**Background**

Small electronics assemblers solder connectors, wires and tall parts by hand after the rest of a board is done. The joints vary, and the operator breathes the fumes. A maker of production equipment wants to sell them, from its catalogue, an enclosed floor-standing soldering machine. It finds the work with a camera, then solders with a hot iron and fed wire. It will build 120 a year.

**Goals**

- Two work places: one is reloaded while the other is soldered. Each takes boards up to 150 x 180 mm and 10 kg with the fixture.
- Both places together take one workpiece up to 500 x 450 mm, with every point in reach.
- Travel between tool and work: 500 mm sideways, 500 mm fore and aft at each place, 100 mm vertically. The tool turns through 360 degrees.
- Horizontal moves at 500 mm/s or more; the tip returns to a point within 0.05 mm.
- Iron settable to 500 °C; 1 mm solder wire from 500 g spools.
- The angles of iron and wire can be reset without losing the tip's position.
- The tip is cleaned without the operator.
- 20,000 hours of running (two shifts, five years).

**Constraints**

- At most 950 mm wide, 1100 mm deep and 2250 mm high, with everything that sticks out; at most 450 kg.
- It is rolled to its place, then stands level and still.
- The work rests 750 to 950 mm above the floor.
- Supplies: 230 V, 16 A through an IEC 60320 C19 cord, 500 W on average; air at 4 to 6 bar on a G1/4 thread; a 76 mm fume hose.
- Hands are kept from moving parts and the hot tip on every side. Opening a door of the soldering space stops the machine, and so does an emergency stop.
- The tool must not drop when power fails.

The designer's answer:

**What the brief loads**

Each table carries 10 kg. With a table and saddle of about 4 kg, that makes 14 kg to move. At 10 m/s² this takes 140 N. The tool presses with only a few newtons, so stiffness and access decide the structure, not strength.

**Two tables under a fixed bridge**

A turntable whose two places each offer the full 500 x 500 mm of travel sweeps √(500² + 1000²) = 1118 mm, more than the 950 allowed. A gantry over fixed tables would leave the loader's hands under the moving head. It would also carry beam, cross axis and head, about 30 kg, on every fore-and-aft move.

So the tables run fore and aft, and the head runs sideways on a fixed bridge. The tables stand 330 mm apart between centres. Fully forward, a table's rear edge is 115 mm in front of the tip, and most of the table lies outside the hood. Large work is fixed across both tables, which then move together; it can't be reloaded during soldering.

**One linear module, three times**

Both tables and the cross axis share one module. A 5 mm screw lead would need 6000 rpm for 500 mm/s, twice the servo's 3000. A 16 x 20 ball screw needs 1500 rpm, and 1950 rpm gives the chosen 650 mm/s. The 400 W servo's 1.27 N m gives 1.27 x 2π x 0.9 / 0.02 = 359 N, against 140 N for a table and about 120 N for the 12 kg carriage.

Two size 15 rails carry four blocks. With 10 kg on a table's rear corner, one block sees 98 x 1.9 x 1.46 = 272 N; the guide is rated at 11.4 kN. The screw is held by an angular contact pair at the motor end and floats at the other.

The saddle's wings reach round a folded cover through a 6 mm slit, which keeps solder balls off the screw. Switches trip 2 mm past the travel, and buffers are met at 10 mm.

**A bridge that doesn't twist**

The head hangs about 210 mm in front of the beam's middle, so the beam is twisted more than bent. I use a closed aluminium box, 60 x 152 with 10 mm walls. For a 12 kg carriage at mid-span it moves the tip by about 0.009 mm. The same walls slit open would be some 40 times softer in torsion, and the tip would shift more than 0.3 mm.

Two steel columns, 35 x 135, stand 650 mm apart. With their ends held square, 359 N sideways moves the bridge about 0.01 mm. Columns and table modules stand on a 20 mm aluminium bed, bolted to six pads of the welded frame.

**Lifting and turning the tool**

The vertical slide with all it carries weighs about 5 kg. Weight and 10 m/s² need 99 N; a 100 W servo on a 12 x 10 screw gives 0.32 x 2π x 0.9 / 0.01 = 181 N. This screw can run back under load, so the motor has a spring brake.

The tool turns on two 6804 bearings, driven by a stepper through a 20 to 60 tooth belt. A 1 kg head at 60 mm radius, accelerated at 50 rad/s², needs 0.18 N m; about 0.8 is available at speed. The shaft has a 12 mm bore, so the 5 mm iron lead and the 4 mm wire tube pass through side by side.

**Angles that keep the tip in place**

If the iron tilted about its own clamp, 10 degrees at 100 mm would move the tip 17 mm. Instead, iron and needle slide on an arc of 100 mm radius centred on the tip, set at 30 and 40 degrees.

The whole arc yields 5 mm upward on a small rail, so the wire keeps its aim. The spring gives 0.31 N/mm and starts 3 mm compressed. With about 4 N of carried weight, the tip should press with 5 to 6.5 N. The iron sits in phenolic laminate, which keeps its heat off the guide.

**Wire and cleaning**

A feeder fixed to the bridge would have to flex its tube by 100 mm on every stroke. Mine rides on the slide, above the hollow shaft. An 18-tooth brass pinion drives two hardened wheels; one guides the wire and the other scores it open to its flux.

The tip cleaner stands between the tables. Left there, it would rise about 80 mm over them, with its air tube, and block large work. A 20 mm air cylinder sinks it 90 mm, to about 10 mm below the table tops. At 4 bar it still pulls 94 N. The tables move only when a switch reports it down.

**Making 120 a year**

- Cabinet: 1.5 and 2 mm steel, laser-cut, folded and powder-coated, on a frame of 50 x 50 x 5 tube. This needs no tooling, but folds need relief slots and straight edges.
- Module bodies: 360 a year use about 270 m of extrusion, which suits a die. Rail seats and shoulders are then milled in one set-up.
- Brackets, saddles and tables: milled aluminium. Shafts and nozzles: turned.
- Panes: routed polycarbonate.
- Bought: motors, screws, guides, bearings, iron, camera, drives, switchgear, latches, gas springs, castors and feet.

**Leads and the stop circuit**

The table motors don't move; their leads drop through the bed. The head's leads climb behind the right column into an energy chain behind the beam, with a 63 mm bend radius.

The stop button and five coded door switches act on a safety relay. The controller brakes at once. After 0.3 s the drives lose torque, two contactors drop, the vertical brake sets and the air is vented.

**Assembly and service**

The welded base comes first, then controls and the wired electrical plate. Bed, columns and the cleaner's cylinder go in as a unit, followed by decks, cleaner, table modules, beam and cross module. Vertical unit, feeder and head follow, and the hood closes over them. Modules are built on the bench. Two side doors, two rear doors and a lifting front door open the soldering space; a screwed rear panel opens the electrics.

**Check against the brief**

The model doesn't yet have the changes named below: its table modules are not lengthened, its arc's slots are not narrowed, and it has no light curtains with closed sides, no guard to close off the head and the other table, and no door locks or tip cover.

- Two work places, 150 x 180 mm, 10 kg: met. A board reaches 240 mm from the middle; the tip reaches 250. Reloading one while the other is soldered: not yet possible, for want of the curtains and guard below.
- 500 x 450 workpiece: met, with its front edge set 275 mm in front of the tables' middle. With the tip on that edge, the work reaches 450 mm back, and 460 at the buffers. A hood 625 mm deep would leave only 400 mm to the bar that the rear doors latch on, 24 mm inside the rear face. Hood and cabinet therefore reach 60 mm further back, which leaves 685 − 24 − 200 = 461 mm.
- Travels 500, 500 and 100 mm, 360 degrees: met.
- Speed: met, 650 mm/s against 500. Return within 0.05 mm: to be tested.
- 500 °C, 1 mm wire and 500 g spools: met by layout and ratings; joint quality to be tested.
- Angle setting: not shown. The arc's slots give the 6 mm pins 0.05 mm of play over 24 mm, which can swing the tip 0.05 / 24 x 100 = 0.2 mm. The slots must fit closer, or the tip be measured again after each setting.
- Automatic cleaning: provided for work up to about 390 mm long; how well the air jet cleans is to be tested. Longer work still covers the cleaner when the tables are fully forward, so the cleaner can't rise. Question to the buyer before release: may the tip be cleaned only between such workpieces, with the tables empty, or must the two table modules alone grow by 450 − 390 = 60 mm for more forward travel?
- 20,000 hours: to be tested. The horizontal screws alone calculate to (7000 / 359)³ x 10⁶ / (1950 x 60) = 63,000 h at full rated thrust and speed; chain, belt and feed wheels have no such figure.
- Size: 854 x 1046 x 2016 mm over latches, drawer pull, switch knob and lamp. Width and height: met, against 950 and 2250. Depth: missed once light curtains are added. Large work comes 300 mm out of the hood, and a curtain stands at least 100 mm before it (ISO 13855): 300 + 100 + 685 + 25 = 1110 mm against 1100, or 1170 if the table modules grow by 60 mm, and the mains plug must still be checked. Either the buyer allows more depth, or a closing guard must replace the curtain for large work. Mass: met, 377 kg against 450.
- Rolling and standing: met. The feet lift the castors 2 mm clear.
- Work height: met, 845 mm, between 750 and 950.
- Supplies: connections met. 500 W on average is to be tested; the iron and the 24 V loads can take 350 W of it.
- Hands kept away: missed. The 750 x 295 mm loading opening has no light curtain, and one for both places would halt all soldering at every reload. The machine must not run in production until each place has its own, with closed sides, in front of all that its table carries out of the hood, at a distance that suits the measured stopping time. It may leave the head and the other table running only behind a closed guard; with work across both, which keeps that guard open, it must stop everything. The tip stays hot after a stop: the doors also need locks that hold until it has cooled, and large work needs a cover over the parked tip.
- Door and emergency stops: provided; stopping time to be tested.
- No drop at power failure: to be tested. The spring brake needs to hold about 0.08 N m, and the sag before it bites must be measured.

Smaller weak spots: the slide's M3 screws have only 3 mm of thread in their guide blocks, so they take thread locker. The cleaner post's slanted hole needs a drilling jig.

design.py (build123d, millimetres) builds the pieces and their assembly, and ends with product, the parts list, where each made piece names the folder of its shop programs. Its other words: bodies: what moves as one, the first standing still; joins: how the copies of a body hold; joints: a tree, each at 0 in the pose drawn; stops: copies that meet at the end of a range; loops: pins that close a linkage; couples: gears, screws, belts and cables; springs: their two ends; cables: drawn only; order: each copy with the way it comes from, and how far; show: about six seconds of the product at work; carries: the load of its use; yearly: how many are made in a year; spec: the ratings, loads, sizes and flows of such a product; drives: what moves each axis; tools: tool points with their payload. Part 1 of 6:

FILE: design.py
"""Enclosed twin-table vision soldering machine: X 500, Y1 and Y2 500, Z 100, R 360, wire feed."""
import math
from functools import cache

from build123d import *


# ---- Cabinet. x = 0 in the middle, y = 0 at the hood's front, z = 0 on the floor
SKIN, LEAF = 2, 1.5  # sheet of the cabinet; of doors and covers
HALF, FRONT, BACK = 425, -330, 685  # work 450 long clears the rear doors' strike, even at the buffers
SKIRT, DECK, ROOF = 110, 795, 1805
SLOPE = 75  # rise and run of the console's 45 degree face
LEG_R, HOOD_R = 25, 45
KNEE_X, KNEE_Y, KNEE_Z = 280, -35, 618
PILLAR, PILLAR_DEEP = 50, 42
INNER = HALF - PILLAR
GAP, JAMB, SILL = 2.5, 20, 48  # round every door; depth of doors and jambs
PIVOT_IN, PIVOT_DEEP = 35, 12  # from a door's edge and its face
PIVOT_WASHERS, PIVOT_SHOULDER = (2.4, 1.5), 6  # a door lies on the thicker washer, with 1 of play for paint and folding
PANEL_Y, PANEL_Z = (-182, 543), (190, 705)  # openings in the side skins
RECESS_Y, RECESS_Z, RECESS_DEEP = (-122, 201), (265, 632), 95
DRAWER_X, DRAWER_Z, DRAWER_TRAVEL = 287, (637, 698), 175
KNEE_DOOR_X, KNEE_DOOR_Z = 262, (190, 600)
SIDE_DOOR_Y, HOOD_DOOR_Z = (80, 545), (875, 1730)
REAR_DOOR_X = 344
HEADER_Z, FRONT_DOOR_Z = 1565, 1090
EAVE = ROOF - 60  # the roof meets the rear wall
FRONT_WINDOW = (630, 338, 25)  # width, height, corner
WINDOW_MARGIN, WINDOW_HIGH, WINDOW_R = (63.5, 54.5), 674, 32  # from the latch edge and the hinge edge
NOTCH = (153.5, 80, 14)  # of the window, round the latch: reach, height, corner
PANE, PANE_LAP, STUD_LAP = 5, 19, 10
NOTCH_LAP = 8  # of a pane round the latch, whose flange has 1 of room each side
LATCH, LATCH_X, LATCH_STUD, LATCH_THROW = (98, 36), 81.5, 25, 10
BOLT_TIP, BOLT_Z = 12.5, (24.8, 32.8)  # from a door's latch edge and from its face
STRIKE = (40, 4)  # flat bar behind a door's latch edge
HANDLE_Z, HANDLE_PITCH = 1122, 92
STAY_X, STAY_Y, STAY_Z = 359.5, 31, (1163, 1397)  # gas springs: frame pin and door pin
STAY_LONG, STAY_STROKE, STAY_PAD_T, STAY_LUG_T = 365, 150, 10, 6
LAMP_Y, FUME_Y = 125, 500
HOOD_BOLTS = (30, BACK - 30)
HATCH_X, HATCH_Z, HATCH_LAP = 330, (190, 645), 18  # opening in the rear skin
AIR_PORT_D, LEAD_HOLE = 22, 18  # holes that take grommets
FAN_X, FAN_Z, FAN_PITCH = 200, 290, 105
INLET_Z, ISOLATOR_X, ISOLATOR_PITCH, INLET_X = 690, -250, 36, -170
INLET, INLET_PITCH = (32.5, 24.6), 42  # cut-out and screws of an IEC 60320 C20 inlet
KEYPAD_X, KEYPAD = -345, (82, 100)
CONTROL_X, CONTROL = 43, (660, 88)
BUTTONS = {"White": (-240, 236), "Red": (-160,), "Green": (174, 280, 321)}
STOP_X = 5
AIR_Y, AIR_Z, AIR_OFF = 72, 470, 42  # the regulator's body, and its axis from the recess's back

# ---- Frame
TUBE, TUBE_WALL = 50, 5
FRAME_X, FRAME_Y, FRAME_TOP = HALF - JAMB, (-225, BACK - SKIN), 705
LOW_RAILS, TOP_RAILS = (12, BACK - SKIN - TUBE / 2), (12, 275, 520)
PAD, PAD_X = (40, 10), 300
FOOT_PLATE = (HALF - KNEE_X, 325, 12)
FOOT_X, FOOT_IN, CASTOR_IN, CASTOR_PITCH = 335, 90, 250, 60
FLOOR_Z = SKIRT + TUBE

# ---- Bed and bridge
BED_T, BED_Y = 20, (-180, 598)
BED_Z = FRAME_TOP + PAD[1] + BED_T
TABLE_X, TABLE, TABLE_GRID = 165, (200, 220, 12), 25
COLUMN_X, COLUMN_Y, COLUMN_T = 342.5, (305, 440), 35
BEAM, BEAM_WALL, BEAM_Z = (750, 60, 152), 10, 1228
BEAM_Y = COLUMN_Y[1] - BEAM[1]
COLUMN_HIGH = BEAM_Z - BEAM[2] / 2 - BED_Z
COLUMN_BOLTS, COLUMN_DOWELS, BEAM_BOLTS = (325, 420), (345, 400), (400, 420)
RISER_Y, RISER_D = 480, 50  # cable ways behind the columns
CHAIN, CHAIN_R, CHAIN_LONG, CHAIN_ENDS = (62, 25), 63, 750, (225, -15)  # energy chain of X: section, bend, length, and its ends on trough and carriage
ARM_X, ARM_Y = (-68, 50), (107, 165)  # the arm that pulls it, from the tool and the beam's middle
TROUGH_X, TROUGH_W, TROUGH_LIP, TROUGH_SCREWS = 300, 76, 22, (-250, 0, 250)
TROUGH_Z = (BEAM_Z + ARM_Y[0] - CHAIN[1] - 2 * CHAIN_R - SKIN, 1300)
DECK_POSTS = ((40, -120), (40, 60), (55, 230), (40, 520))
SIDE_DECK_POSTS = [(x, y) for x in (270, 356) for y in (-120, 200, 570)]
CLEANER, CLEANER_Y, CLEANER_REACH, NOZZLE_Y, NOZZLE_Z, NOZZLE_TILT = (80, 75, 61), 265, 60, 155, 905, 32
CLEANER_LIP, CLEANER_TOP, CLEANER_TAB, MAGNET_Y, AIR_HOLE_Y = 15, 45, (235, 285), 292, 104
LIFT, LIFT_Y, CYLINDER = 90, 185, dict(side=36, long=37, pitch=22, bore=20, rod=10, flats=8)  # ISO 21287; it sinks the cleaner under the tables' tops
CARRIER_T, CARRIER_NOSE, CARRIER_Y = 6, 24, (AIR_HOLE_Y - 9, 305)
CARRIER_Z = BED_Z + 1 + LIFT
SEAL_Y = (596, 606)  # covers the joint of decks and rear skin

# ---- Linear module, the same for X, Y1 and Y2: x across, y along, z off its base
TRAVEL, LEAD = 500, 20
TRIP, OVERRUN = 2, 10  # past the travel: the switch, then the buffers; a loaded table stops from full speed in 6
MOD_W, MOD_H, MOD_Y, MOD_FLOOR, MOD_WALL = 152, 92, (-166, 582), 8, 64
AXIS_H, SEAT_H, RAIL_X, RAIL_SHOULDER = 40, 34, 52, 3
END_T, END_SEAT, COVER_R = 12, 7.5, 8.5
SLIT, SLIT_Y = 6, (-95, 560)  # under the cover: too narrow for a finger, and its lip stands 4 above the deck
RAIL15 = dict(wide=15, high=15, pitch=60, screw=4, sink=5.3, top=28, gap=4.3, block=(34, 61.4), holes=(26, 26), deep=5)
RAIL12 = dict(wide=12, high=8, pitch=25, screw=3, sink=4.5, top=13, gap=3, block=(27, 34.7), holes=(20, 15), deep=3.5)
RAIL9 = dict(wide=9, high=6.5, pitch=20, screw=3, sink=0, top=10, gap=2, block=(20, 28.9), holes=(15, 10), deep=3)
RAIL_LONG, RAIL_MID, BLOCK_Y = 710, 192, (-115, -10)
BUFFER, BUFFER_X = 15, 56
SADDLE_Y, SADDLE_H = (MOD_Y[0] + BUFFER + OVERRUN, MOD_Y[1] - BUFFER - OVERRUN - TRAVEL), (SEAT_H + RAIL15["top"], 84)
TUNNEL, GROOVE_X, NECK_H = (66, 73), (70, 79), (MOD_WALL + 1, MOD_WALL + SLIT - 1)
WING_X, WING_Y, WING_LONG, WING_H = 88, -25, 100, 98
NUT_Y, BRACKET = (-137, -109), (60, 17.5)
HOUSING_Y, HOUSING = (413, 490), (62, 71)
PROUD = 0.3  # a fixed bearing pair stands out of its seat, so that the retainer clamps it
SERVO_400 = dict(side=60, long=65, cap=(44, 25), spigot=50, circle=70, screw=5, shaft=(14, 30))  # 60 flange
SERVO_100 = dict(side=40, long=88, cap=(32, 22), spigot=30, circle=46, screw=4, shaft=(8, 25))  # 40 flange, with brake
CABLE_Y, CABLE_HOLE = 562, 24
BUSH_ROOM = 1  # all round the cable bush in the module's floor: bed or beam holds the bush, and the two dowels alone locate the module
NEMA17 = dict(side=42.3, pitch=31, spigot=22, shaft=(5, 24))

# ---- Z unit: x from the tool, y up from the beam's middle, z forward from the saddle
TOOL_Y, TIP_Z = 200, 950
Z_TRAVEL, Z_LEAD = 100, 10
Z_TRIP, Z_OVERRUN, Z_BUFFER = 1, 5, 10  # past the travel: the switch, then the buffers; the slide stops from full speed in 2.5
Z_BASE, Z_BASE_Y, Z_RIB, Z_RIB_Y = (120, 10), (-103, 182), (45, 35), 117
Z_AXIS, Z_RAIL_LONG, Z_RAIL_MID, Z_BLOCK_Y, Z_SHOULDER = 31, 215, 7, (29, 84), 2
Z_NUT_Y, Z_BRACKET, Z_LUG_X, Z_LUG_T = (40, 60), (64, 34), 22, 7
Z_BLOCK = (56, 42)
SLIDE, SLIDE_Y = (139, 10), (-100, 102)
SLIDE_H, SLEEVE, SLEEVE_X, SLEEVE_Y = Z_RIB[1] + RAIL12["top"], 20, -44, 60
Z_FLAG_Y, Z_SENSOR_H = (46, 67), 15

# ---- Feeder, on edge on the Z slide: x forward from the saddle, y as the Z unit's, z off its plate
FEEDER_X, FEEDER_Y, FEEDER_T, FEEDER_FOOT = (64, 152), (57, 270), 10, (66, 94)
WIRE_X, WIRE_H, NIP_Y, TUBE_BEND = 94, 20, 137, 45
GEAR_M, WHEEL_TEETH, PINION_TEETH, GEAR_H = 1, 24, 18, (3, 8)
WHEEL_X = (WIRE_X + GEAR_M * WHEEL_TEETH / 2, WIRE_X - GEAR_M * WHEEL_TEETH / 2)
PINION_X = WHEEL_X[0] + GEAR_M * (WHEEL_TEETH + PINION_TEETH) / 2
WHEEL_LONG = 20
OUTLET_Y, WIRE_SENSOR_Y, SPOOL_AT, SPOOL_R = 109, (166, 192), (WIRE_X + 25, 252), 25

# ---- R unit and head, about the tool's axis
R_Z, R_HOUSING, R_SENSOR_X, R_FLAG = 1126, (52, 50, 70), -36, (24.5, 46)
R_BACK = BEAM_Y - WING_H - SLIDE_H - SLIDE[1] - TOOL_Y  # the slide's face, from the axis
R_PLATE_T, R_FLANGE, R_BORE = 6, (48, 8, 3), 12  # flange: diameter, thickness, gap under the housing
BELT_PITCH, BELT_TEETH, PULLEYS, BELT_SPAN = 3, 85, (60, 20), 64.66
PULLEY_Z, PULLEY_HUB, PULLEY_FACE, PULLEY_RIM = 78, 7.5, 10.3, 1.2
PULLEY_LONG = PULLEY_HUB + PULLEY_FACE + 2 * PULLEY_RIM
CAMERA_Y, CAMERA_Z = -58.5, 69
HEAD_TOP = R_Z - R_FLANGE[2] - R_FLANGE[1] - TIP_Z
HEAD_BLOCK = (48, 16)
ARC_R, ARC_WIDE, ARC_T, ARC_Y, ARC_SPAN, ARC_SLOT = 100, 28, 8, 24, 61, (13, 56)
IRON_TILT, NEEDLE_TILT, IRON_D, CUSHION = 30, 40, 18, 5
ARC_TOP, ARC_NECK = HEAD_TOP - HEAD_BLOCK[1] - CUSHION, 28
CUSHION_RAIL, CUSHION_Z, STOP_PIN_Z, GUIDE_GROOVE = 39, 128, 104, 1  # the rail's length, the block's middle, the pin's axis, and the grooves that align rail and block
CUSHION_RAIL_SINK = 3  # of the rail's screws, which end 0.5 short of the floor of its blind threads
CLAMP_S, CLAMP_W, ARC_DOWEL_X, SPRING_S = (80, 115), 36, 12, (ARC_TOP, ARC_TOP + 17)
NEEDLE_S, NEEDLE_POST, NEEDLE_ARM_T = (7, 56), (38, 46), 12

# ---- Electrical plate: x as seen from the rear, y up
PLATE_Y, PLATE_T, PLATE_X, PLATE_TOP = TOP_RAILS[1] + TUBE / 2, 4, 320, 700
DRIVE, DRIVE_AT = (45, 160, 150), [(x, 545) for x in (-270, -205, -140, -75)]
STEP_DRIVER, STEP_DRIVER_AT = (34, 110, 76), [(-10, 545), (40, 545)]
SUPPLY, SUPPLY_AT = (97, 190, 35), (130, 545)
HEAT_CONTROL, HEAT_CONTROL_AT = (70, 150, 110), (250, 545)
FILTER, FILTER_AT = (50, 70, 40), (275, 300)
MOTION, MOTION_AT = (140, 100, 35), (-230, 300)
BOARD, BOARD_AT, BOARD_POST, HEADER_ROW = (130, 80, 1.6), (-88, 300), 10, 33
BOARD_CORNER, BOARD_HOLE = 2, 3.2
DIN_LONG, DIN_AT = 256, (118, 300)
DUCT, DUCT_AT = (600, 40, 40), (0, 405)
PC, PC_AT, VALVE_AT, LIFT_VALVE_AT, EARTH_AT = (220, 150, 70), (130, 160), (-170, 110), (-110, 110), (-250, 450)
EARTH_BAR, EARTH_BAR_AT, EARTH_WAYS = (220, 10, 12), (0, 450), 15

# ---- Metric screws
PITCH = {3: 0.5, 4: 0.7, 5: 0.8, 6: 1, 8: 1.25, 10: 1.5, 20: 2.5}
CLEAR = {3: 3.4, 4: 4.5, 5: 5.5, 6: 6.6, 8: 9, 10: 11}
SINK = {3: 6, 4: 8, 5: 10, 6: 11, 8: 15}
CLINCH = {3: (4.2, 6.3, 1.5), 4: (5.4, 7.9, 2), 5: (6.4, 8.7, 2), 6: (8.7, 11, 4)}  # hole, body, height
DOWEL = 6
DOWEL_SLOT = (8, DOWEL + 0.05)  # length and width, in a module's floor
STOP_PIN_SEAT = DOWEL - 0.02  # press fit: the arc hangs on this pin, and only its hole holds it

UP, DOWN, LEFT, RIGHT, FORE, AFT = (0, 0, 1), (0, 0, -1), (-1, 0, 0), (1, 0, 0), (0, -1, 0), (0, 1, 0)
ABOVE, BELOW = (Align.CENTER, Align.CENTER, Align.MIN), (Align.CENTER, Align.CENTER, Align.MAX)
ADD, CUT = Mode.ADD, Mode.SUBTRACT


def at(x=0, y=0, z=0, up=UP, along=None):
    """A place whose z points along up, and whose x along along."""
    return Plane((x, y, z), along or (AFT if abs(up[0]) > 0.9 else RIGHT), up).location


def pm(half, middle=0):
    return (middle - half, middle + half)


def grid(xs, ys):
    return [(x, y) for x in xs for y in ys]


def mid(pair):
    return (pair[0] + pair[1]) / 2


def span(pair):
    return pair[1] - pair[0]


def ring_of(count, diameter, start=0):
    return [(diameter / 2 * math.cos(a), diameter / 2 * math.sin(a)) for a in (math.radians(start + 360 * k / count) for k in range(count))]


def on_z(z, points, up=UP):
    return [at(x, y, z, up) for x, y in points]


def on_y(y, points, up):
    return [at(x, y, z, up) for x, z in points]


def on_x(x, points, up):
    return [at(x, y, z, up) for y, z in points]


def each(frames, places):
    return [frame * place for frame in frames for place in places]


# ---- Features, added to the piece that is being built. A place's z points out of the metal
def block(xs, ys, zs, mode=ADD):
    with Locations((mid(xs), mid(ys), mid(zs))):
        Box(abs(span(xs)), abs(span(ys)), abs(span(zs)), mode=mode)


def boss(places, d, high):
    with Locations(*places):
        Cylinder(d / 2, high, align=ABOVE)


def drill(places, d, deep):
    with Locations(*places):
        Cylinder(d / 2, deep, align=BELOW, mode=CUT)


def tap(places, m, deep):
    """Blind thread, its core drilled three pitches deeper."""
    drill(places, m, deep)
    drill(places, m - PITCH[m], deep + 3 * PITCH[m])


def counterbore(places, m, deep, sink):
    drill(places, CLEAR[m], deep)
    drill(places, SINK[m], sink)


def seat(places, d, deep, lead=0.5):
    """Reamed or bored H7, with a lead-in."""
    drill(places, d, deep)
    with Locations(*places):
        Cone(d / 2 - 0.1, d / 2 + lead, lead + 0.1, align=BELOW, mode=CUT)


def socket(place, across, deep):
    with BuildSketch(Plane(place)) as key:
        RegularPolygon(across / 2, 6, major_radius=False)
    extrude(key.sketch, amount=-deep, mode=CUT)


def hexagon(place, across, high):
    with BuildSketch(Plane(place)) as flats:
        RegularPolygon(across / 2, 6, major_radius=False)
    extrude(flats.sketch, amount=high)


def slab(xs, ys, zs, corner, mode=ADD):
    """A plate or a window with rounded corners."""
    with BuildSketch(Plane.XY.offset(zs[0])) as outline:
        with Locations((mid(xs), mid(ys))):
            RectangleRounded(span(xs), span(ys), corner)
    extrude(outline.sketch, amount=span(zs), mode=mode)


def prism(points, plane=Plane.XY):
    """An outline through (x, y) or (x, y, corner radius)."""
    with BuildSketch(plane) as outline:
        turn = sum(a[0] * b[1] - a[1] * b[0] for a, b in zip(points, [*points[1:], points[0]]))
        Polygon(*[p[:2] for p in (points if turn > 0 else points[::-1])], align=None)
        for x, y, r in (p for p in points if len(p) > 2 and p[2]):
            fillet(outline.vertices().sort_by_distance((x, y, 0))[0], r)
    return outline.sketch


def turned(profile, place=Location()):
    """A body of revolution about the place's z, from (radius, z)."""
    revolve(place * prism(profile, Plane.XZ), Axis(place))


def ribbon(path, t, plane=Plane.XY):
    """The section of a folded sheet: its face follows (x, y, radius of that face), its metal lies to the left."""
    ways = [(Vector(b[:2]) - Vector(a[:2])).normalized() for a, b in zip(path, path[1:])]
    back = []
    for point, a, b in zip(path, [ways[0], *ways], [*ways, ways[-1]]):
        shift = Vector(-a.Y - b.Y, a.X + b.X) * (t / (1 + a.dot(b)))
        back.append((point[0] + shift.X, point[1] + shift.Y, point[2] - math.copysign(t, a.cross(b).Z) if len(point) > 2 else 0))
    return prism([*path, *back[::-1]], plane)


def flange(a, b, edge, rise, t, leg, relief=(True, True)):
    """Folds the sheet's edge a to b, which faces edge, toward rise; inside radius t, with a relief slot at each end."""
    a, b, edge, rise = map(Vector, (a, b, edge, rise))
    along = edge.cross(rise)
    if (b - a).dot(along) < 0:
        a, b, relief = b, a, relief[::-1]
    across, long = Plane(a, edge, along), (b - a).length
    extrude(prism([(-2 * t, 0), (0, 0), (0, t), (-2 * t, t)], across), amount=long, mode=CUT)
    for end in (end for end, cut in zip((a - along * t / 2, b + along * t / 2), relief) if cut):
        with BuildSketch(Plane(end, edge, rise)) as slot:
            SlotOverall(6 * t, t)
        extrude(slot.sketch, amount=t, mode=CUT)
    extrude(ribbon([(-3 * t, 0), (0, 0, 2 * t), (0, leg)], t, across), amount=long)


def pan(xs, ys, t, deep):
    """A sheet on z = 0 with all four edges folded up."""
    block(xs, ys, (0, t))
    for x, y in grid(xs, ys):
        block(pm(3 * t, x), pm(3 * t, y), (0, t), CUT)
    for y, edge in zip(ys, (FORE, AFT)):
        flange((xs[0] + 3 * t, y, 0), (xs[1] - 3 * t, y, 0), edge, UP, t, deep, (False, False))
    for x, edge in zip(xs, (LEFT, RIGHT)):
        flange((x, ys[0] + 3 * t, 0), (x, ys[1] - 3 * t, 0), edge, UP, t, deep, (False, False))


def doorway(xs, ys, legs=(JAMB, JAMB), sides=True):
    """An opening in a skin on z = 0, with jambs folded in at the foot, the head and the sides."""
    block(xs, ys, (0, SKIN), CUT)
    for y, edge, leg in zip(ys, (AFT, FORE), legs):
        flange((xs[0] + SKIN, y, 0), (xs[1] - SKIN, y, 0), edge, UP, SKIN, leg)
    for x, edge in zip(xs, (RIGHT, LEFT)) if sides else ():
        flange((x, ys[0] + legs[0] + SKIN, 0), (x, ys[1] - legs[1] - SKIN, 0), edge, UP, SKIN, JAMB)


def jamb_places(xs, ys):
    """Pivots or screws in a doorway's foot and head, pointing into the opening."""
    return [at(x, y, PIVOT_DEEP, up) for x in xs for y, up in zip(ys, (AFT, FORE))]


def lifted(places, by):
    return [place * Pos(0, 0, by) for place in places]


def behind(places, by=SKIN):
    """The same places on the far side of a sheet."""
    return [place * Pos(0, 0, -by) * Rot(180, 0, 0) for place in places]


# ---- Standard parts
@cache
def make_cap_screw(m, long):  # ISO 4762
    head, key = {3: (5.5, 2.5), 4: (7, 3), 5: (8.5, 4), 6: (10, 5), 8: (13, 6), 10: (16, 8)}[m]
    with BuildPart() as screw:
        turned([(0, -long), (m / 2 - 0.4, -long), (m / 2, 0.4 - long), (m / 2, 0), (head / 2, 0), (head / 2, 0.9 * m), (head / 2 - 0.1 * m, m), (0, m)])
        socket(at(z=m), key, 0.55 * m)
    return screw.part


@cache
def make_button_screw(m, long):  # ISO 7380
    head, key = 1.9 * m, {3: 2, 4: 2.5, 5: 3}[m]
    with BuildPart() as screw:
        turned([(0, -long), (m / 2 - 0.4, -long), (m / 2, 0.4 - long), (m / 2, 0), (head / 2, 0), (head / 2, 0.1 * m), (0.8 * m, 0.3 * m), (0.42 * m, 0.55 * m), (0, 0.55 * m)])
        socket(at(z=0.55 * m), key, 0.35 * m)
    return screw.part


@cache
def make_hex_screw(m, long, across, high):  # ISO 4017
    with BuildPart() as screw:
        turned([(0, -long), (m / 2 - 0.4, -long), (m / 2, 0.4 - long), (m / 2, 0), (0, 0)])
        hexagon(at(), across, high)
    return screw.part


@cache
def make_set_screw(m, long):  # ISO 4026
    with BuildPart() as screw:
        turned([(0, -long), (m / 2 - 0.4, -long), (m / 2, 0.4 - long), (m / 2, 0), (0, 0)])
        socket(at(), m / 2, 0.35 * m)
    return screw.part


@cache
def make_shoulder_screw(shoulder, thread):  # shoulder 6, thread M5
    with BuildPart() as screw:
        turned([(0, -shoulder - thread), (2.5, -shoulder - thread), (2.5, -shoulder), (3, -shoulder), (3, 0), (5, 0), (5, 3.5), (4.5, 4), (0, 4)])
        socket(at(z=4), 3, 2.5)
    return screw.part


@cache
def make_nut(m, across, high):
    with BuildPart() as nut:
        hexagon(at(), across, high)
        drill([at(z=high)], m, high)
    return nut.part


@cache
def make_ring(bore, outside, high):
    with BuildPart() as ring:
        turned([(bore / 2, 0), (outside / 2, 0), (outside / 2, high), (bore / 2, high)])
    return ring.part


@cache
def make_clinch_nut(m):
    hole, body, high = CLINCH[m]
    with BuildPart() as nut:
        turned([(m / 2, -0.9), (hole / 2, -0.9), (hole / 2, 0), (body / 2, 0), (body / 2, high), (m / 2, high)])
    return nut.part


@cache
def make_weld_stud(flange):  # M4 x 12; ISO 13918 PT has a 5.5 flange
    with BuildPart() as stud:
        turned([(0, 0), (flange / 2, 0), (flange / 2, 1), (2, 1), (2, 11.6), (1.6, 12), (0, 12)])
    return stud.part


@cache
def make_dowel(long):  # ISO 2338
    with BuildPart() as pin:
        turned([(0, 0), (2.4, 0), (DOWEL / 2, 0.6), (DOWEL / 2, long - 0.6), (2.4, long), (0, long)])
    return pin.part


@cache
def make_spacer_post(m, across, high, stud):
    """Hexagon spacer, with a stud below and a thread above."""
    with BuildPart() as post:
        hexagon(at(), across, high)
        boss([at(z=-stud)], m, stud)
        drill([at(z=high)], m, 2 * m)
    return post.part


@cache
def make_inner_ring(bore, outside, wide):
    return make_ring(bore, bore + 0.32 * (outside - bore), wide)


@cache
def make_outer_ring(bore, outside, wide):
    """With its balls and shields."""
    shield, rim = bore / 2 + 0.16 * (outside - bore) + 0.05, outside / 2 - 0.14 * (outside - bore)
    with BuildPart() as ring:
        turned([(shield, 0.3), (rim, 0.3), (rim, 0), (outside / 2, 0), (outside / 2, wide), (rim, wide), (rim, wide - 0.3), (shield, wide - 0.3)])
    return ring.part


@cache
def make_buffer(size, stud):
    """As high as it is wide, on an M4 stud."""
    with BuildPart() as pad:
        turned([(0, -stud), (2, -stud), (2, 0), (size / 2, 0), (size / 2, size, 1), (0, size)])
    return pad.part


@cache
def make_magnet():
    with BuildPart() as magnet:
        Cylinder(5, 3, align=ABOVE)
    return magnet.part


@cache
def make_lead_bush(long):
    r = CABLE_HOLE / 2
    with BuildPart() as bush:
        turned([(r - 1.5, -long), (r - 0.5, -long), (r, 0.5 - long), (r, 0), (r + 2, 0), (r + 2, 2), (r - 1.5, 2, 1)])
    return bush.part


@cache
def make_flange_nut():  # DIN 6923, M4
    with BuildPart() as nut:
        boss([at()], 10, 1)
        hexagon(at(), 7, 4.6)
        drill([at(z=4.6)], 4, 4.6)
    return nut.part


@cache
def make_grommet(hole, t):
    """Rubber, for a sheet that lies under z = 0."""
    r = hole / 2
    with BuildPart() as grommet:
        turned([(r - 2, -t - 2), (r + 0.3, -t - 2), (r + 1.2, -t), (r, -t), (r, 0), (r + 3, 0), (r + 3, 2), (r - 2, 2)])
    return grommet.part


@cache
def make_circlip():  # DIN 471, 10 x 1
    with BuildPart() as clip:
        turned([(4.8, 0), (6.6, 0), (6.6, 1), (4.8, 1)])
        block(pm(1), (0, 8), (0, 1), CUT)
    return clip.part


# ================= Base: frame, skins, console and drawer =================
SIDES = (at(-HALF, up=RIGHT, along=AFT), at(HALF, up=LEFT, along=FORE))  # a side's sheets: x along the machine, y up, z inward
REAR = at(0, BACK, up=FORE, along=RIGHT)
KNEE = at(0, KNEE_Y, up=AFT, along=LEFT)
FACE = at(up=AFT, along=LEFT)
RAMP = at(0, FRONT + SLOPE / 2, DECK - SLOPE / 2, up=(0, -1, 1))  # the middle of the console's slope
CROSS_LONG = 2 * (FRAME_X - TUBE)
POST_LONG = FRAME_TOP - SKIRT - 2 * TUBE
FOOT_OFF = FOOT_X - (HALF + KNEE_X) / 2
FEET = grid(pm(FOOT_X), (FRONT + FOOT_IN, BACK - FOOT_IN))
CASTORS = grid(pm(FOOT_X), (FRONT + CASTOR_IN, BACK - CASTOR_IN))
CASTOR_BOLTS = grid(pm(CASTOR_PITCH / 2), pm(CASTOR_PITCH / 2))
CASTOR_AXLE = at(20, 0, -61, AFT)
PADS = grid(pm(PAD_X), TOP_RAILS)
PANEL_SCREWS = jamb_places((PANEL_Y[0] + PIVOT_IN, PANEL_Y[1] - PIVOT_IN), PANEL_Z)
PANEL_FEET, PANEL_PINS = PANEL_SCREWS[0::2], PANEL_SCREWS[1::2]  # a panel is screwed down at its foot; its head floats on shoulder screws
HOOD_BOLT_PLACES = on_y(DECK, [(y, PILLAR / 2) for y in HOOD_BOLTS], AFT)
CONTROL_SCREWS = grid([CONTROL_X + 212 * k for k in (-1.5, -0.5, 0.5, 1.5)], pm(CONTROL[1] / 2 - 8))
KEYPAD_STUDS = grid([KEYPAD_X], pm(41))
HATCH_SCREWS = grid((-HATCH_X - 9, -110, 110, HATCH_X + 9), (HATCH_Z[0] - 9, HATCH_Z[1] + 9))
INLET_SCREWS = grid(pm(INLET_PITCH / 2, INLET_X), [INLET_Z])
ISOLATOR, ISOLATOR_SCREWS = at(ISOLATOR_X, BACK, INLET_Z, AFT), grid(pm(ISOLATOR_PITCH / 2), pm(ISOLATOR_PITCH / 2))
FAN_SCREWS = grid(pm(FAN_PITCH / 2), pm(FAN_PITCH / 2))
SLIDE_X, SLIDE_Z, SLIDE_THICK, SLIDE_SPAN = DRAWER_X - 3, 665, 10, (-308, -58)
SLIDE_HOLES = ((-280, -90), (-260, -110))  # cabinet rail, drawer rail
TRAY_X, TRAY_Z = SLIDE_X - SLIDE_THICK, (642, 688)
TRAY_HOLE = at(-60, SLIDE_SPAN[1] - 6, 25, AFT)
SCREEN_AT, KEYBOARD_AT, PULL = (-160, -240), (110, -215), (114, 54)
PULL_SCREWS = grid(pm(PULL[0] / 2 - 6), [0])
PLATE_SCREWS, PLATE_FOOT = [(x, FRAME_TOP - TUBE / 2) for x in pm(290)], [(x, PLATE_Y + 20) for x in pm(308)]
PC_SCREWS = grid(pm(PC[0] / 2 + 8, PC_AT[0]), pm(50, PC_AT[1]))
VALVE_HOLES = grid(pm(10), [0])
VALVE_SCREWS = [(x + u, y + v) for x, y in (VALVE_AT, LIFT_VALVE_AT) for u, v in VALVE_HOLES]
EARTH_BAR_SCREWS = grid(pm(EARTH_BAR[0] / 2 - 7, EARTH_BAR_AT[0]), [EARTH_BAR_AT[1]])
FLOOR_SCREWS = PLATE_FOOT + PC_SCREWS + VALVE_SCREWS + EARTH_BAR_SCREWS
SLIDE_SCREWS = [[at(side * x, y, SLIDE_Z, (side * way, 0, 0)) for side in (-1, 1) for y in pm(span(holes) / 2, mid(SLIDE_SPAN))] for x, way, holes in zip((SLIDE_X, TRAY_X), (-1, 1), SLIDE_HOLES)]
AIR_SCREWS = grid(pm(14, AIR_Y - 41), [AIR_Z + 60])
AIR_PORT = (AIR_Y - 160, AIR_Z - 70)  # tube and lead pass the recess's back here
RECESS_BACK = RECESS_DEEP + LEAF
PIVOT_HEAD = PIVOT_SHOULDER - SKIN + 0.9  # over its jamb: a shoulder screw seats on the shank of its clinch nut


def both_sides(places):
    """Places of the left side's sheet, and their mirror images on the right."""
    left, flip = [Plane(SIDES[0] * place) for place in places], lambda v: (-v.X, v.Y, v.Z)
    return [p.location for p in left] + [at(*flip(p.origin), flip(p.z_dir), flip(p.x_dir)) for p in left]


def mirrored(part):
    with BuildPart() as other:
        add(mirror(part, Plane.YZ, mode=Mode.PRIVATE))
    return other.part


def tube(long):
    with BuildSketch(Plane.XY.offset(-long / 2)) as section:
        RectangleRounded(TUBE, TUBE, 1.5 * TUBE_WALL)
        RectangleRounded(TUBE - 2 * TUBE_WALL, TUBE - 2 * TUBE_WALL, 0.5 * TUBE_WALL, mode=CUT)
    extrude(section.sketch, amount=long)


@cache
def make_side_rail():
    with BuildPart() as rail:
        tube(span(FRAME_Y))
    return rail.part


@cache
def make_post():
    with BuildPart() as post:
        tube(POST_LONG)
        drill([at(TUBE / 2, up=RIGHT)], 7, TUBE_WALL + 1)  # vent
    return post.part


@cache
def make_cross_rail():
    with BuildPart() as rail:
        tube(CROSS_LONG)
        drill(on_x(TUBE / 2, [(0, x) for x, _ in PLATE_SCREWS], RIGHT), 5, TUBE_WALL + 1)  # M5 for the electrical plate; they vent the other rails
    return rail.part


@cache
def make_bed_pad():
    with BuildPart() as pad:
        slab(pm(PAD[0] / 2), pm(PAD[0] / 2 - 5), (0, PAD[1]), 4)
        drill([at(z=PAD[1])], 8, PAD[1])
    return pad.part


def foot_plate(corner):
    """y = 0 at the machine's end; the feet stand a little inside the plate's middle."""
    wide, long, t = FOOT_PLATE
    extrude(prism([(-wide / 2, 0, corner), (wide / 2, 0, corner), (wide / 2, long, 3), (-wide / 2, long, 3)], Plane.XY.offset(-t / 2)), amount=t)
    drill([at(FOOT_OFF, FOOT_IN, t / 2)], 20, t)
    drill(on_z(t / 2, [(FOOT_OFF + x, CASTOR_IN + y) for x, y in CASTOR_BOLTS]), 6, t)


@cache
def make_front_foot_plate():
    with BuildPart() as plate:
        foot_plate(LEG_R)
    return plate.part


@cache
def make_rear_foot_plate():
    with BuildPart() as plate:
        foot_plate(1)
    return plate.part


@cache
def make_floor():
    wide = FRAME_X - TUBE - 1
    with BuildPart() as floor:
        slab(pm(wide), (LOW_RAILS[0] - 12, LOW_RAILS[1] + 12), (0, SKIN), 5)
        drill(on_z(SKIN, FLOOR_SCREWS), CLINCH[4][0], SKIN)
    return floor.part


@cache
def make_left_skin():
    """Side, rounded leg and knee cheek in one sheet."""
    leg, brow = HALF - KNEE_X, FRONT + LEG_R
    with BuildPart() as skin:
        plan = [(KNEE_Y + SKIN, leg), (FRONT, leg, LEG_R), (FRONT, 0, LEG_R), (BACK, 0)]
        extrude(ribbon(plan, SKIN, Plane.XZ.offset(-DECK)), amount=DECK - SKIRT)
        extrude(prism([(FRONT + SLOPE, DECK), (brow, DECK), (brow, DECK - SLOPE + LEG_R)]), amount=SKIN, mode=CUT)
        turns = [math.radians(a) for a in range(0, 91, 10)]  # the slope runs on round the corner, cut square to the sheet
        rims = [Edge.make_spline([Vector(brow - r * math.sin(a), DECK - SLOPE + LEG_R * (1 - math.sin(a)), LEG_R - r * math.cos(a)) for a in turns]) for r in (LEG_R + 1, LEG_R - SKIN - 1)]
        extrude(Face.make_surface_from_curves(*rims), amount=2 * SLOPE, dir=AFT, mode=CUT)
        block((FRONT, brow), (DECK - SLOPE, DECK), (LEG_R, leg), CUT)
        block((FRONT, brow), (KNEE_Z, DECK), (leg - LEG_R, leg), CUT)
        block((brow, 0), (KNEE_Z + SKIN, DECK), (leg - LEG_R, leg), CUT)
        flange((FRONT + SLOPE + 4, DECK, 0), (BACK, DECK, 0), AFT, UP, SKIN, PILLAR, (True, False))
        doorway(PANEL_Y, PANEL_Z)
        drill(PANEL_SCREWS, CLINCH[5][0], SKIN)
        drill(HOOD_BOLT_PLACES, CLINCH[6][0], SKIN)
    return skin.part


@cache
def make_right_skin():
    return mirrored(make_left_skin())


@cache
def make_rear_skin():
    wide = HALF - SKIN
    with BuildPart() as skin:
        half = [(wide, SKIRT), (wide, DECK - 5), (wide - 3, DECK - SKIN), (INNER - 1, DECK - SKIN), (INNER - 1, DECK)]
        extrude(prism(half + [(-x, y) for x, y in half[::-1]]), amount=SKIN)
        flange((3 - INNER, DECK, 0), (INNER - 3, DECK, 0), AFT, UP, SKIN, BACK - BED_Y[1] - SKIN)  # reaches forward to the decks
        slab(pm(HATCH_X), HATCH_Z, (0, SKIN), 10, CUT)
        drill(on_z(SKIN, HATCH_SCREWS), CLINCH[4][0], SKIN)
        drill([at(ISOLATOR_X, INLET_Z, SKIN)], 10.5, SKIN)
        drill(each([at(ISOLATOR_X, INLET_Z)], on_z(SKIN, ISOLATOR_SCREWS)), CLEAR[4], SKIN)
        slab(pm(INLET[0] / 2, INLET_X), pm(INLET[1] / 2, INLET_Z), (0, SKIN), 3, CUT)
        drill(on_z(SKIN, INLET_SCREWS), CLEAR[3], SKIN)
    return skin.part


@cache
def make_console():
    """Fascia, slope and the worktop's front strip. x = 0 in the middle, y and z as on the machine."""
    wide, fascia, run = HALF - SKIN, KNEE_X + LEG_R, SLOPE / math.sqrt(2)
    with BuildPart() as console:
        path = [(BED_Y[0] - 1, DECK), (FRONT + SLOPE, DECK, 2 * SKIN), (FRONT, DECK - SLOPE, 2 * SKIN), (FRONT, KNEE_Z, 2 * SKIN), (FRONT + JAMB, KNEE_Z)]
        extrude(ribbon(path, SKIN, Plane.YZ), amount=INNER, both=True)
        for side in (-1, 1):
            block((side * fascia, side * HALF), (FRONT, FRONT + SLOPE / 2), (KNEE_Z, DECK - SLOPE / 4), CUT)
        with BuildSketch(Plane(RAMP)) as slope:  # its corners follow the legs'
            corner, low = LEG_R - SKIN, SKIN * math.sqrt(2) - run
            with Locations(*[(x, low + corner * math.sqrt(2)) for x in pm(wide - corner)]):
                Ellipse(corner, corner * math.sqrt(2))
            Polygon((corner - wide, low), (wide - corner, low), (wide - corner, 0), (corner - wide, 0), align=None)
            Polygon((-wide, low + corner * math.sqrt(2)), (wide, low + corner * math.sqrt(2)), (wide, run - 4), (-wide, run - 4), align=None)
        extrude(slope.sketch, amount=-SKIN)
        block(pm(DRAWER_X), (FRONT, FRONT + SKIN), DRAWER_Z, CUT)
        with BuildSketch(Plane(RAMP)) as windows:
            with Locations((CONTROL_X, 0)):
                RectangleRounded(CONTROL[0] - 40, CONTROL[1] - 32, 5)
            with Locations((KEYPAD_X, 0)):
                RectangleRounded(KEYPAD[0] - 16, KEYPAD[1] - 36, 2)
        extrude(windows.sketch, amount=-SKIN, mode=CUT)
        drill(each([RAMP], on_z(0, CONTROL_SCREWS)), CLINCH[3][0], SKIN)
        drill(each([RAMP], on_z(0, KEYPAD_STUDS)), CLEAR[4], SKIN)
    return console.part


@cache
def make_control_plate():
    with BuildPart() as plate:
        slab(pm(CONTROL[0] / 2, CONTROL_X), pm(CONTROL[1] / 2), (0, LEAF), 3)
        drill(on_z(LEAF, CONTROL_SCREWS), CLEAR[3], LEAF)
        drill(on_z(LEAF, [(x, 0) for xs in BUTTONS.values() for x in xs]), 19.2, LEAF)
        drill([at(STOP_X, 0, LEAF)], 22.3, LEAF)
    return plate.part


KNEE_PIVOTS = jamb_places(pm(KNEE_DOOR_X - GAP - PIVOT_IN)[::-1], KNEE_DOOR_Z)


@cache
def make_knee_wall():
    """Back and ceiling of the knee recess."""
    with BuildPart() as wall:
        path = [(SKIN, SKIRT), (SKIN, KNEE_Z + SKIN, 2 * SKIN), (FRONT + JAMB - KNEE_Y, KNEE_Z + SKIN)]
        extrude(ribbon(path, SKIN, Plane((0, 0, 0), UP, LEFT)), amount=KNEE_X, both=True)
        doorway(pm(KNEE_DOOR_X), KNEE_DOOR_Z, sides=False)
        drill(KNEE_PIVOTS, CLINCH[5][0], SKIN)
    return wall.part


@cache
def make_knee_strike():
    with BuildPart() as bar:
        Box(STRIKE[0], span(KNEE_DOOR_Z) + 2 * SKIN, STRIKE[1], align=ABOVE)
    return bar.part


@cache
def make_slide_bracket():
    high = SLIDE_Z - KNEE_Z - SKIN
    with BuildPart() as bracket:
        extrude(ribbon([(-34, 0), (SKIN, 0, 2 * SKIN), (SKIN, high + 18)], SKIN, Plane.XZ), amount=span(SLIDE_SPAN) / 2, both=True)
        drill(on_x(0, [(y, high) for y in pm(span(SLIDE_HOLES[0]) / 2)], LEFT), CLINCH[4][0], SKIN)
    return bracket.part


@cache
def make_drawer_tray():
    ys = (FRONT + SKIN, SLIDE_SPAN[1] - 6)
    with BuildPart() as tray:
        block(pm(TRAY_X), ys, (0, SKIN))
        for x, edge in zip(pm(TRAY_X), (LEFT, RIGHT)):
            block(pm(3 * SKIN, x), pm(3 * SKIN, ys[1]), (0, SKIN), CUT)
            flange((x, ys[0], 0), (x, ys[1] - 3 * SKIN, 0), edge, UP, SKIN, span(TRAY_Z), (False, False))
            drill(on_x(x, [(y, SLIDE_Z - TRAY_Z[0]) for y in pm(span(SLIDE_HOLES[1]) / 2, mid(SLIDE_SPAN))], edge), CLINCH[4][0], SKIN)
        flange((3 * SKIN - TRAY_X, ys[1], 0), (TRAY_X - 3 * SKIN, ys[1], 0), AFT, UP, SKIN, span(TRAY_Z), (False, False))
        drill(on_z(SKIN, grid(pm(37.5, SCREEN_AT[0]), pm(37.5, SCREEN_AT[1]))), CLEAR[4], SKIN)  # VESA 75
        drill([TRAY_HOLE], LEAD_HOLE, SKIN)
    return tray.part


@cache
def make_drawer_front():
    with BuildPart() as front:
        slab(pm(DRAWER_X - GAP), pm(span(DRAWER_Z) / 2 - GAP), (0, SKIN), 1)
        slab(pm(PULL[0] / 2 - 12), pm(PULL[1] / 2 - 9), (0, SKIN), 2, CUT)
        drill(on_z(SKIN, PULL_SCREWS), CLEAR[3], SKIN)
    return front.part


def side_panel():
    pan((PANEL_Y[0] + GAP, PANEL_Y[1] - GAP), (PANEL_Z[0] + GAP, PANEL_Z[1] - GAP), LEAF, JAMB)
    drill(lifted(PANEL_FEET, GAP + LEAF), CLEAR[5], LEAF)
    drill(lifted(PANEL_PINS, GAP + LEAF), 6.3, LEAF)


@cache
def make_left_panel():
    with BuildPart() as panel:
        side_panel()
        block(RECESS_Y, RECESS_Z, (0, LEAF), CUT)
    return panel.part


@cache
def make_right_panel():
    with BuildPart() as panel:
        side_panel()
    return mirrored(panel.part)


@cache
def make_air_recess():
    """z = 0 at its back, rising toward the panel; x runs forward."""
    with BuildPart() as recess:
        pan((-RECESS_Y[1] - LEAF, LEAF - RECESS_Y[0]), (RECESS_Z[0] - LEAF, RECESS_Z[1] + LEAF), LEAF, RECESS_DEEP)
        drill(on_z(LEAF, [(-y, z) for y, z in AIR_SCREWS]), CLINCH[5][0], LEAF)
        drill([at(-AIR_PORT[0], AIR_PORT[1], LEAF)], AIR_PORT_D, LEAF)
    return recess.part


@cache
def make_rear_panel():
    with BuildPart() as panel:
        slab(pm(HATCH_X + HATCH_LAP), (HATCH_Z[0] - HATCH_LAP, HATCH_Z[1] + HATCH_LAP), (0, LEAF), 5)
        drill(on_z(LEAF, HATCH_SCREWS + [(fan + x, FAN_Z + y) for fan in pm(FAN_X) for x, y in FAN_SCREWS]), CLEAR[4], LEAF)
        with BuildSketch() as vents:
            with Locations(*[(x, y) for x in pm(FAN_X) for y in (FAN_Z, HATCH_Z[1] - 80)]):
                with GridLocations(1, 10, 1, 9):
                    SlotOverall(92, 5)
        extrude(amount=LEAF, mode=CUT)
    return panel.part


@cache
def make_levelling_foot():
    with BuildPart() as foot:
        turned([(0, 0), (55, 0), (56, 1), (56, 16), (24, 40), (0, 40)])
    return foot.part


@cache
def make_foot_stud():
    with BuildPart() as stud:
        hexagon(at(z=40), 30, 18)
        turned([(0, 58), (10, 58), (10, 128), (8.5, 130), (0, 130)])
    return stud.part


@cache
def make_castor():
    """Plate, swivel and the web between the twin wheels, which trail at +x."""
    with BuildPart() as castor:
        slab(pm(CASTOR_PITCH / 2 + 7), pm(CASTOR_PITCH / 2 + 7), (-3, 0), 6)
        drill(on_z(0, CASTOR_BOLTS), CLEAR[6], 3)
        turned([(0, -3), (22, -3), (22, -10), (26, -12), (26, -22), (0, -22)])
        extrude(prism([(-25, -20), (24, -20), (36, -68, 10), (8, -80, 10), (-12, -44), (-25, -42, 5)], Plane.XZ), amount=5.5, both=True)
        drill([CASTOR_AXLE * Pos(0, 0, 6)], 10.2, 12)
    return castor.part


@cache
def make_castor_wheel():
    with BuildPart() as wheel:
        half = [(5, 6), (35, 6, 2), (35, 23, 3), (27, 23), (25, 20), (11, 20), (9, 23), (0, 23)]  # tread, dished side and hub
        turned([(r, -z, *corner) for r, z, *corner in half[::-1]] + half, CASTOR_AXLE)
    return wheel.part


@cache
def make_cabinet_rail():
    """x along the slide, z from the cabinet to the drawer; the balls are drawn as the drawer rail's ribs."""
    with BuildPart() as rail:
        half = [(13.5, 0), (13.5, 8), (9.7, 8), (9.7, 7), (11.2, 5.5), (9.7, 4), (9.7, 1.2)]
        extrude(prism(half + [(-y, z) for y, z in half[::-1]], Plane.YZ), amount=span(SLIDE_SPAN) / 2, both=True)
        drill(on_z(1.2, grid(pm(span(SLIDE_HOLES[0]) / 2), [0])), CLEAR[4], 1.2)
        block(pm(1, span(SLIDE_SPAN) / 2 - 1), pm(9.7), (0, 8))  # shut stop
    return rail.part


@cache
def make_drawer_rail():
    with BuildPart() as rail:
        half = [(9.6, SLIDE_THICK), (9.6, 7), (11.1, 5.5), (9.6, 4), (9.6, 2.5), (8, 2.5), (8, SLIDE_THICK - 1.2)]
        extrude(prism(half + [(-y, z) for y, z in half[::-1]], Plane.YZ), amount=span(SLIDE_SPAN) / 2 - 2, both=True)
        drill(on_z(SLIDE_THICK, grid(pm(span(SLIDE_HOLES[1]) / 2), [0])), CLEAR[4], 1.2)
    return rail.part


@cache
def make_drawer_pull():
    """Recessed paddle pull; z points into the drawer."""
    with BuildPart() as pull:
        slab(pm(PULL[0] / 2), pm(PULL[1] / 2), (-4, 0), 2)
        slab(pm(PULL[0] / 2 - 12.5), pm(PULL[1] / 2 - 9.5), (0, 16), 2)
        slab(pm(PULL[0] / 2 - 14), pm(PULL[1] / 2 - 11), (-4, 14.5), 2, CUT)
        block(pm(PULL[0] / 2 - 14), (2, PULL[1] / 2 - 11), (-5, -1))  # paddle
        drill(on_z(0, PULL_SCREWS), CLEAR[3], 4)
    return pull.part


@cache
def make_touch_screen():
    with BuildPart() as screen:
        slab(pm(105), pm(78), (0, 28), 6)
        block(pm(88), pm(62), (27, 28), CUT)
        drill(on_z(0, grid(pm(37.5), pm(37.5)), DOWN), 4, 10)
    return screen.part


@cache
def make_keyboard():
    with BuildPart() as keyboard:
        slab(pm(143), pm(60), (0, 12), 5)
        with Locations((0, 0, 12)):
            with GridLocations(19, 19, 14, 5):
                Box(15, 15, 4, align=ABOVE)
    return keyboard.part


@cache
def make_keypad():
    with BuildPart() as keypad:
        slab(pm(KEYPAD[0] / 2), pm(KEYPAD[1] / 2), (0, 3), 3)
        slab(pm(KEYPAD[0] / 2 - 6), pm(KEYPAD[1] / 2 - 5), (2, 3), 2, CUT)
        slab(pm(KEYPAD[0] / 2 - 8.5), pm(KEYPAD[1] / 2 - 18.5), (-26, 0), 2)
        boss(on_z(-10, [(0, y) for _, y in KEYPAD_STUDS]), 4, 10)
        with Locations((0, -22, 2)):
            with GridLocations(21, 15, 3, 3):
                Box(11, 7, 1.6, align=ABOVE)
    return keypad.part


@cache
def make_keypad_face():
    """Display and key foil."""
    with BuildPart() as face:
        slab(pm(KEYPAD[0] / 2 - 6), pm(KEYPAD[1] / 2 - 5), (2, 3), 2)
        with Locations((0, -22, 2)):
            with GridLocations(21, 15, 3, 3):
                Box(11, 7, 1, align=ABOVE, mode=CUT)
        block(pm(29), (8, 39), (2.6, 3), CUT)
    return face.part


@cache
def make_button_body():
    with BuildPart() as body:
        turned([(0, -34), (8, -34), (8, -16), (9.5, -16), (9.5, 0), (12.5, 0), (12.5, 1), (11, 2.2), (8.5, 2.2), (8.5, -2), (0, -2)])
    return body.part


@cache
def make_button_cap():
    with BuildPart() as cap:
        turned([(0, -2), (8.5, -2), (8.5, 3, 0.6), (0, 3)])
    return cap.part


@cache
def make_stop_body():
    with BuildPart() as body:
        turned([(0, -40), (10.5, -40), (10.5, -14), (11, -14), (11, 0), (14, 0), (14, 4), (8, 4), (8, -6), (0, -6)])
    return body.part


@cache
def make_stop_disc():
    """The yellow ground, with a raised rim."""
    with BuildPart() as disc:
        turned([(11.15, 0), (24, 0), (24, 8, 1.5), (21, 8), (20, 1), (11.15, 1)])
    return disc.part

@cache
def make_stop_head():
    with BuildPart() as head:
        turned([(0, -2), (7.9, -2), (7.9, 8), (17, 8), (17, 19, 4), (0, 21)])
    return head.part


@cache
def make_air_unit():
    """Filter-regulator, lubricator and dump valve, G1/4; x runs forward, y up, z off the wall."""
    pitch = 82
    with BuildPart() as unit:
        for x in (0, pitch):
            block(pm(27, x), (-37, 35 - 12 * bool(x)), pm(27, AIR_OFF))
            turned([(0, -152), (23, -152, 6), (23, -37), (0, -37)], at(x, 0, AIR_OFF, AFT))
            with Locations(at(x, -90, AIR_OFF, AFT)):  # sight slots in the bowl's guard
                with PolarLocations(23, 4, 45):
                    Box(4, 6, 96, mode=CUT)
        turned([(0, 35), (24, 35), (20, 44), (26, 44), (26, 50), (20, 50), (20, 99, 2), (0, 99)], at(0, 0, AIR_OFF, AFT))  # knob
        with Locations(at(0, 78, AIR_OFF, AFT)):  # its grip
            with PolarLocations(20, 12, 15):
                Box(2, 4, 44, mode=CUT)
        turned([(0, -181), (7, -181), (7, -170), (13, -168), (13, -152), (0, -152)], at(0, 0, AIR_OFF, AFT))  # drain
        turned([(0, 23), (10, 23), (10, 48, 2), (0, 48)], at(pitch, 0, AIR_OFF, AFT))  # sight dome
        turned([(0, 27), (19, 27), (19, 42, 5), (8, 42), (8, 68), (14, 68), (14, 84, 2), (4, 84), (4, 60), (0, 60)], at(0, 0, AIR_OFF, LEFT))  # inlet coupler
        boss([at(0, 0, AIR_OFF + 27)], 34, 10)  # gauge
        block((27, pitch - 27), (-34, 22), (0, AIR_OFF + 24))
        block(pm(22, pitch / 2), (-34, 70), (0, 4))  # wall bracket
        drill(on_z(4, [(AIR_Y - y, z - AIR_Z) for y, z in AIR_SCREWS]), CLEAR[5], 4)
        block((pitch + 27, pitch + 88), (-30, 23), pm(24, AIR_OFF))  # dump valve
    return unit.part


@cache
def make_isolator():
    with BuildPart() as switch:
        slab(pm(21.5), pm(21.5), (-SKIN - 29.6, -SKIN), 4)
        drill([at(z=-SKIN)], 6, 6)
        drill(on_z(-SKIN, ISOLATOR_SCREWS), 4, 12)
    return switch.part


@cache
def make_isolator_front():
    with BuildPart() as front:
        slab(pm(24), pm(24), (0, 5), 3)
        boss([at(z=5)], 29, 3)
        slab(pm(4), pm(17), (8, 25), 3)
        boss([at(z=-SKIN - 4)], 5.8, SKIN + 4)
        drill(on_z(5, ISOLATOR_SCREWS), CLEAR[4], 5)
    return front.part


@cache
def make_inlet():
    with BuildPart() as inlet:
        slab(pm(26.5), pm(15), (0, 3), 5)
        slab(pm(INLET[0] / 2 - 0.2), pm(INLET[1] / 2 - 0.2), (-24, 0), 3)
        slab(pm(14.3), pm(10.4), (-17, 3), 3, CUT)
        for x, y in ((-6.5, -4), (6.5, -4), (0, 4)):  # live, neutral and earth
            block(pm(2.5, x), pm(1, y), (-17, -2))
        drill(on_z(3, grid(pm(INLET_PITCH / 2), [0])), CLEAR[3], 3)
    return inlet.part


@cache
def make_inlet_boot():
    """Pushed over the inlet's terminals."""
    xs, ys = pm(INLET[0] / 2 - 0.2), pm(INLET[1] / 2 - 0.2)
    with BuildPart() as boot:
        slab(pm(xs[1] + 1.2), pm(ys[1] + 1.2), (-39, -SKIN), 4.2)
        slab(xs, ys, (-37.8, -SKIN), 3, CUT)
        slab(pm(11), pm(4.5), (-39, -37.8), 4, CUT)
    return boot.part


@cache
def make_fan():
    with BuildPart() as fan:
        slab(pm(60), pm(60), (0, 25), 6)
        drill([at(z=25)], 114, 25)
        boss([at(z=1)], 44, 22)
        with PolarLocations(39, 7):
            with Locations(Pos(0, 0, 12) * Rot(35, 0, 0)):
                Box(38, 26, 1.5)
        drill(on_z(0, FAN_SCREWS, DOWN), 4, 12)
    return fan.part


AT = {  # where each copy stands
    "Side rail": [at(x, mid(FRAME_Y), z, AFT) for z in (SKIRT + TUBE / 2, FRAME_TOP - TUBE / 2) for x in pm(FRAME_X - TUBE / 2)],
    "Post": [at(side * (FRAME_X - TUBE / 2), y, (SKIRT + FRAME_TOP) / 2, along=(-side, 0, 0)) for side in (-1, 1) for y in (FRAME_Y[0] + TUBE / 2, FRAME_Y[1] - TUBE / 2)],
    "Cross rail": [at(0, y, SKIRT + TUBE / 2, RIGHT, DOWN) for y in LOW_RAILS] + [at(0, y, FRAME_TOP - TUBE / 2, RIGHT) for y in TOP_RAILS],
    "Bed pad": on_z(FRAME_TOP, PADS),
    "Front foot plate": [at(side * (HALF + KNEE_X) / 2, FRONT, SKIRT - FOOT_PLATE[2] / 2, (0, 0, side), (side, 0, 0)) for side in (-1, 1)],
    "Rear foot plate": [at(side * (HALF + KNEE_X) / 2, BACK, SKIRT - FOOT_PLATE[2] / 2, (0, 0, -side), (side, 0, 0)) for side in (-1, 1)],
    "Floor": [at(z=FLOOR_Z)],
    "Left skin": [SIDES[0]],
    "Right skin": [SIDES[1]],
    "Rear skin": [REAR],
    "Console": [at()],
    "Knee wall": [KNEE],
    "Knee strike": [KNEE * Pos(0, mid(KNEE_DOOR_Z), JAMB)],
    "Slide bracket": [at(side * SLIDE_X, mid(SLIDE_SPAN), KNEE_Z + SKIN, along=(side, 0, 0)) for side in (-1, 1)],
    "Panel nut": both_sides(behind(PANEL_SCREWS)),
    "Hood nut": both_sides(behind(HOOD_BOLT_PLACES)),
    "Knee pivot nut": each([KNEE], behind(KNEE_PIVOTS)),
    "Floor nut": on_z(FLOOR_Z, FLOOR_SCREWS, DOWN),
    "Hatch nut": each([REAR], on_z(SKIN, HATCH_SCREWS)),
    "Control nut": each([RAMP], on_z(-SKIN, CONTROL_SCREWS, DOWN)),
    "Bracket nut": behind(SLIDE_SCREWS[0]),
    "Tray nut": behind(SLIDE_SCREWS[1]),
    "Levelling foot": on_z(0, FEET),
    "Foot stud": on_z(0, FEET),
    "Foot lock nut": on_z(SKIRT - FOOT_PLATE[2], FEET, DOWN),
    "Castor": on_z(SKIRT - FOOT_PLATE[2], CASTORS),
    "Castor wheel": on_z(SKIRT - FOOT_PLATE[2], CASTORS),
    "Castor bolt": each(on_z(SKIRT - FOOT_PLATE[2] - 3, CASTORS), on_z(0, CASTOR_BOLTS, DOWN)),
    "Control plate": [RAMP],
    "Control screw": each([RAMP], on_z(LEAF, CONTROL_SCREWS)),
    "Button": each([RAMP], on_z(LEAF, grid([x for xs in BUTTONS.values() for x in xs], [0]))),
    "White button cap": each([RAMP], on_z(LEAF, grid(BUTTONS["White"], [0]))),
    "Red button cap": each([RAMP], on_z(LEAF, grid(BUTTONS["Red"], [0]))),
    "Green button cap": each([RAMP], on_z(LEAF, grid(BUTTONS["Green"], [0]))),
    "Button nut": each([RAMP], on_z(0, grid([x for xs in BUTTONS.values() for x in xs], [0]), DOWN)),
    "Stop disc": [RAMP * Pos(STOP_X, 0, LEAF)],
    "Stop button": [RAMP * Pos(STOP_X, 0, LEAF + 1)],
    "Stop head": [RAMP * Pos(STOP_X, 0, LEAF + 1)],
    "Stop nut": [RAMP * at(STOP_X, up=DOWN)],
    "Keypad": [RAMP * Pos(KEYPAD_X, 0, 0)],
    "Keypad face": [RAMP * Pos(KEYPAD_X, 0, 0)],
    "Keypad nut": each([RAMP], on_z(-SKIN, KEYPAD_STUDS, DOWN)),
    "Drawer tray": [at(z=TRAY_Z[0])],
    "Drawer front": [at(0, FRONT, mid(DRAWER_Z), AFT, LEFT)],
    "Drawer pull": [at(0, FRONT, mid(DRAWER_Z), AFT, LEFT)],
    "Pull screw": on_y(FRONT - 4, [(x, mid(DRAWER_Z)) for x, _ in PULL_SCREWS], FORE),
    "Pull nut": on_y(FRONT + SKIN, [(x, mid(DRAWER_Z)) for x, _ in PULL_SCREWS], AFT),
    "Cabinet rail": [at(side * SLIDE_X, mid(SLIDE_SPAN), SLIDE_Z, (-side, 0, 0)) for side in (-1, 1)],
    "Drawer rail": [at(side * SLIDE_X, mid(SLIDE_SPAN), SLIDE_Z, (-side, 0, 0)) for side in (-1, 1)],
    "Cabinet rail screw": lifted(SLIDE_SCREWS[0], 1.2),
    "Drawer rail screw": lifted(SLIDE_SCREWS[1], 1.2),
    "Touch screen": [at(*SCREEN_AT, TRAY_Z[0] + SKIN)],
    "Screen screw": on_z(TRAY_Z[0], grid(pm(37.5, SCREEN_AT[0]), pm(37.5, SCREEN_AT[1])), DOWN),
    "Keyboard": [at(*KEYBOARD_AT, TRAY_Z[0] + SKIN)],
    "Left panel": [SIDES[0]],
    "Right panel": [SIDES[1]],
    "Panel spacer": both_sides(PANEL_FEET),
    "Panel screw": both_sides(lifted(PANEL_FEET, GAP + LEAF)),
    "Panel pin": both_sides(lifted(PANEL_PINS, PIVOT_HEAD)),
    "Air recess": [at(RECESS_BACK - HALF, up=LEFT, along=FORE)],
    "Air grommet": [at(RECESS_BACK - HALF, *AIR_PORT, RIGHT)],
    "Air unit nut": on_x(RECESS_BACK - HALF, AIR_SCREWS, RIGHT),
    "Air unit": [at(RECESS_DEEP - HALF, AIR_Y, AIR_Z, LEFT, FORE)],
    "Air unit screw": on_x(RECESS_DEEP - HALF - 4, AIR_SCREWS, LEFT),
    "Rear panel": [REAR * Pos(0, 0, -LEAF)],
    "Rear panel screw": each([REAR], on_z(-LEAF, HATCH_SCREWS, DOWN)),
    "Fan": each([REAR], on_z(0, grid(pm(FAN_X), [FAN_Z]))),
    "Fan screw": each(each([REAR], on_z(-LEAF, grid(pm(FAN_X), [FAN_Z]))), on_z(0, FAN_SCREWS, DOWN)),
    "Isolator": [ISOLATOR],
    "Isolator front": [ISOLATOR],
    "Isolator screw": each([ISOLATOR], on_z(5, ISOLATOR_SCREWS)),
    "Mains inlet": [at(INLET_X, BACK, INLET_Z, AFT, LEFT)],
    "Inlet screw": on_y(BACK + 3, INLET_SCREWS, AFT),
    "Inlet nut": on_y(BACK - SKIN, INLET_SCREWS, FORE),
    "Inlet boot": [at(INLET_X, BACK, INLET_Z, AFT, LEFT)],
}

# ================= Hood and doors =================
SIDE_PIVOTS = jamb_places([SIDE_DOOR_Y[1] - GAP - PIVOT_IN], HOOD_DOOR_Z)
REAR_PIVOTS = jamb_places(pm(REAR_DOOR_X - GAP - PIVOT_IN), HOOD_DOOR_Z)
FRONT_PIVOT_Z = HEADER_Z - GAP - PIVOT_IN
FRONT_PIVOTS = on_z(PILLAR, [(PIVOT_DEEP, FRONT_PIVOT_Z)])
ROOF_SCREWS = [(15, 1600), (15, 1720), *grid((120, BACK / 2, BACK - 120), [ROOF - 15])]
WALL_SCREWS = grid([BACK - 15], (835, 1300, 1700))
SWITCH, SWITCH_PITCH, SWITCH_GAP, ACTUATOR_H = (50, 18, 22), 38, 2.5, 15.5  # its actuator's middle stands so high over its foot
SWITCH_OFF = JAMB + 2 + SWITCH[1] / 2  # from the skin's face
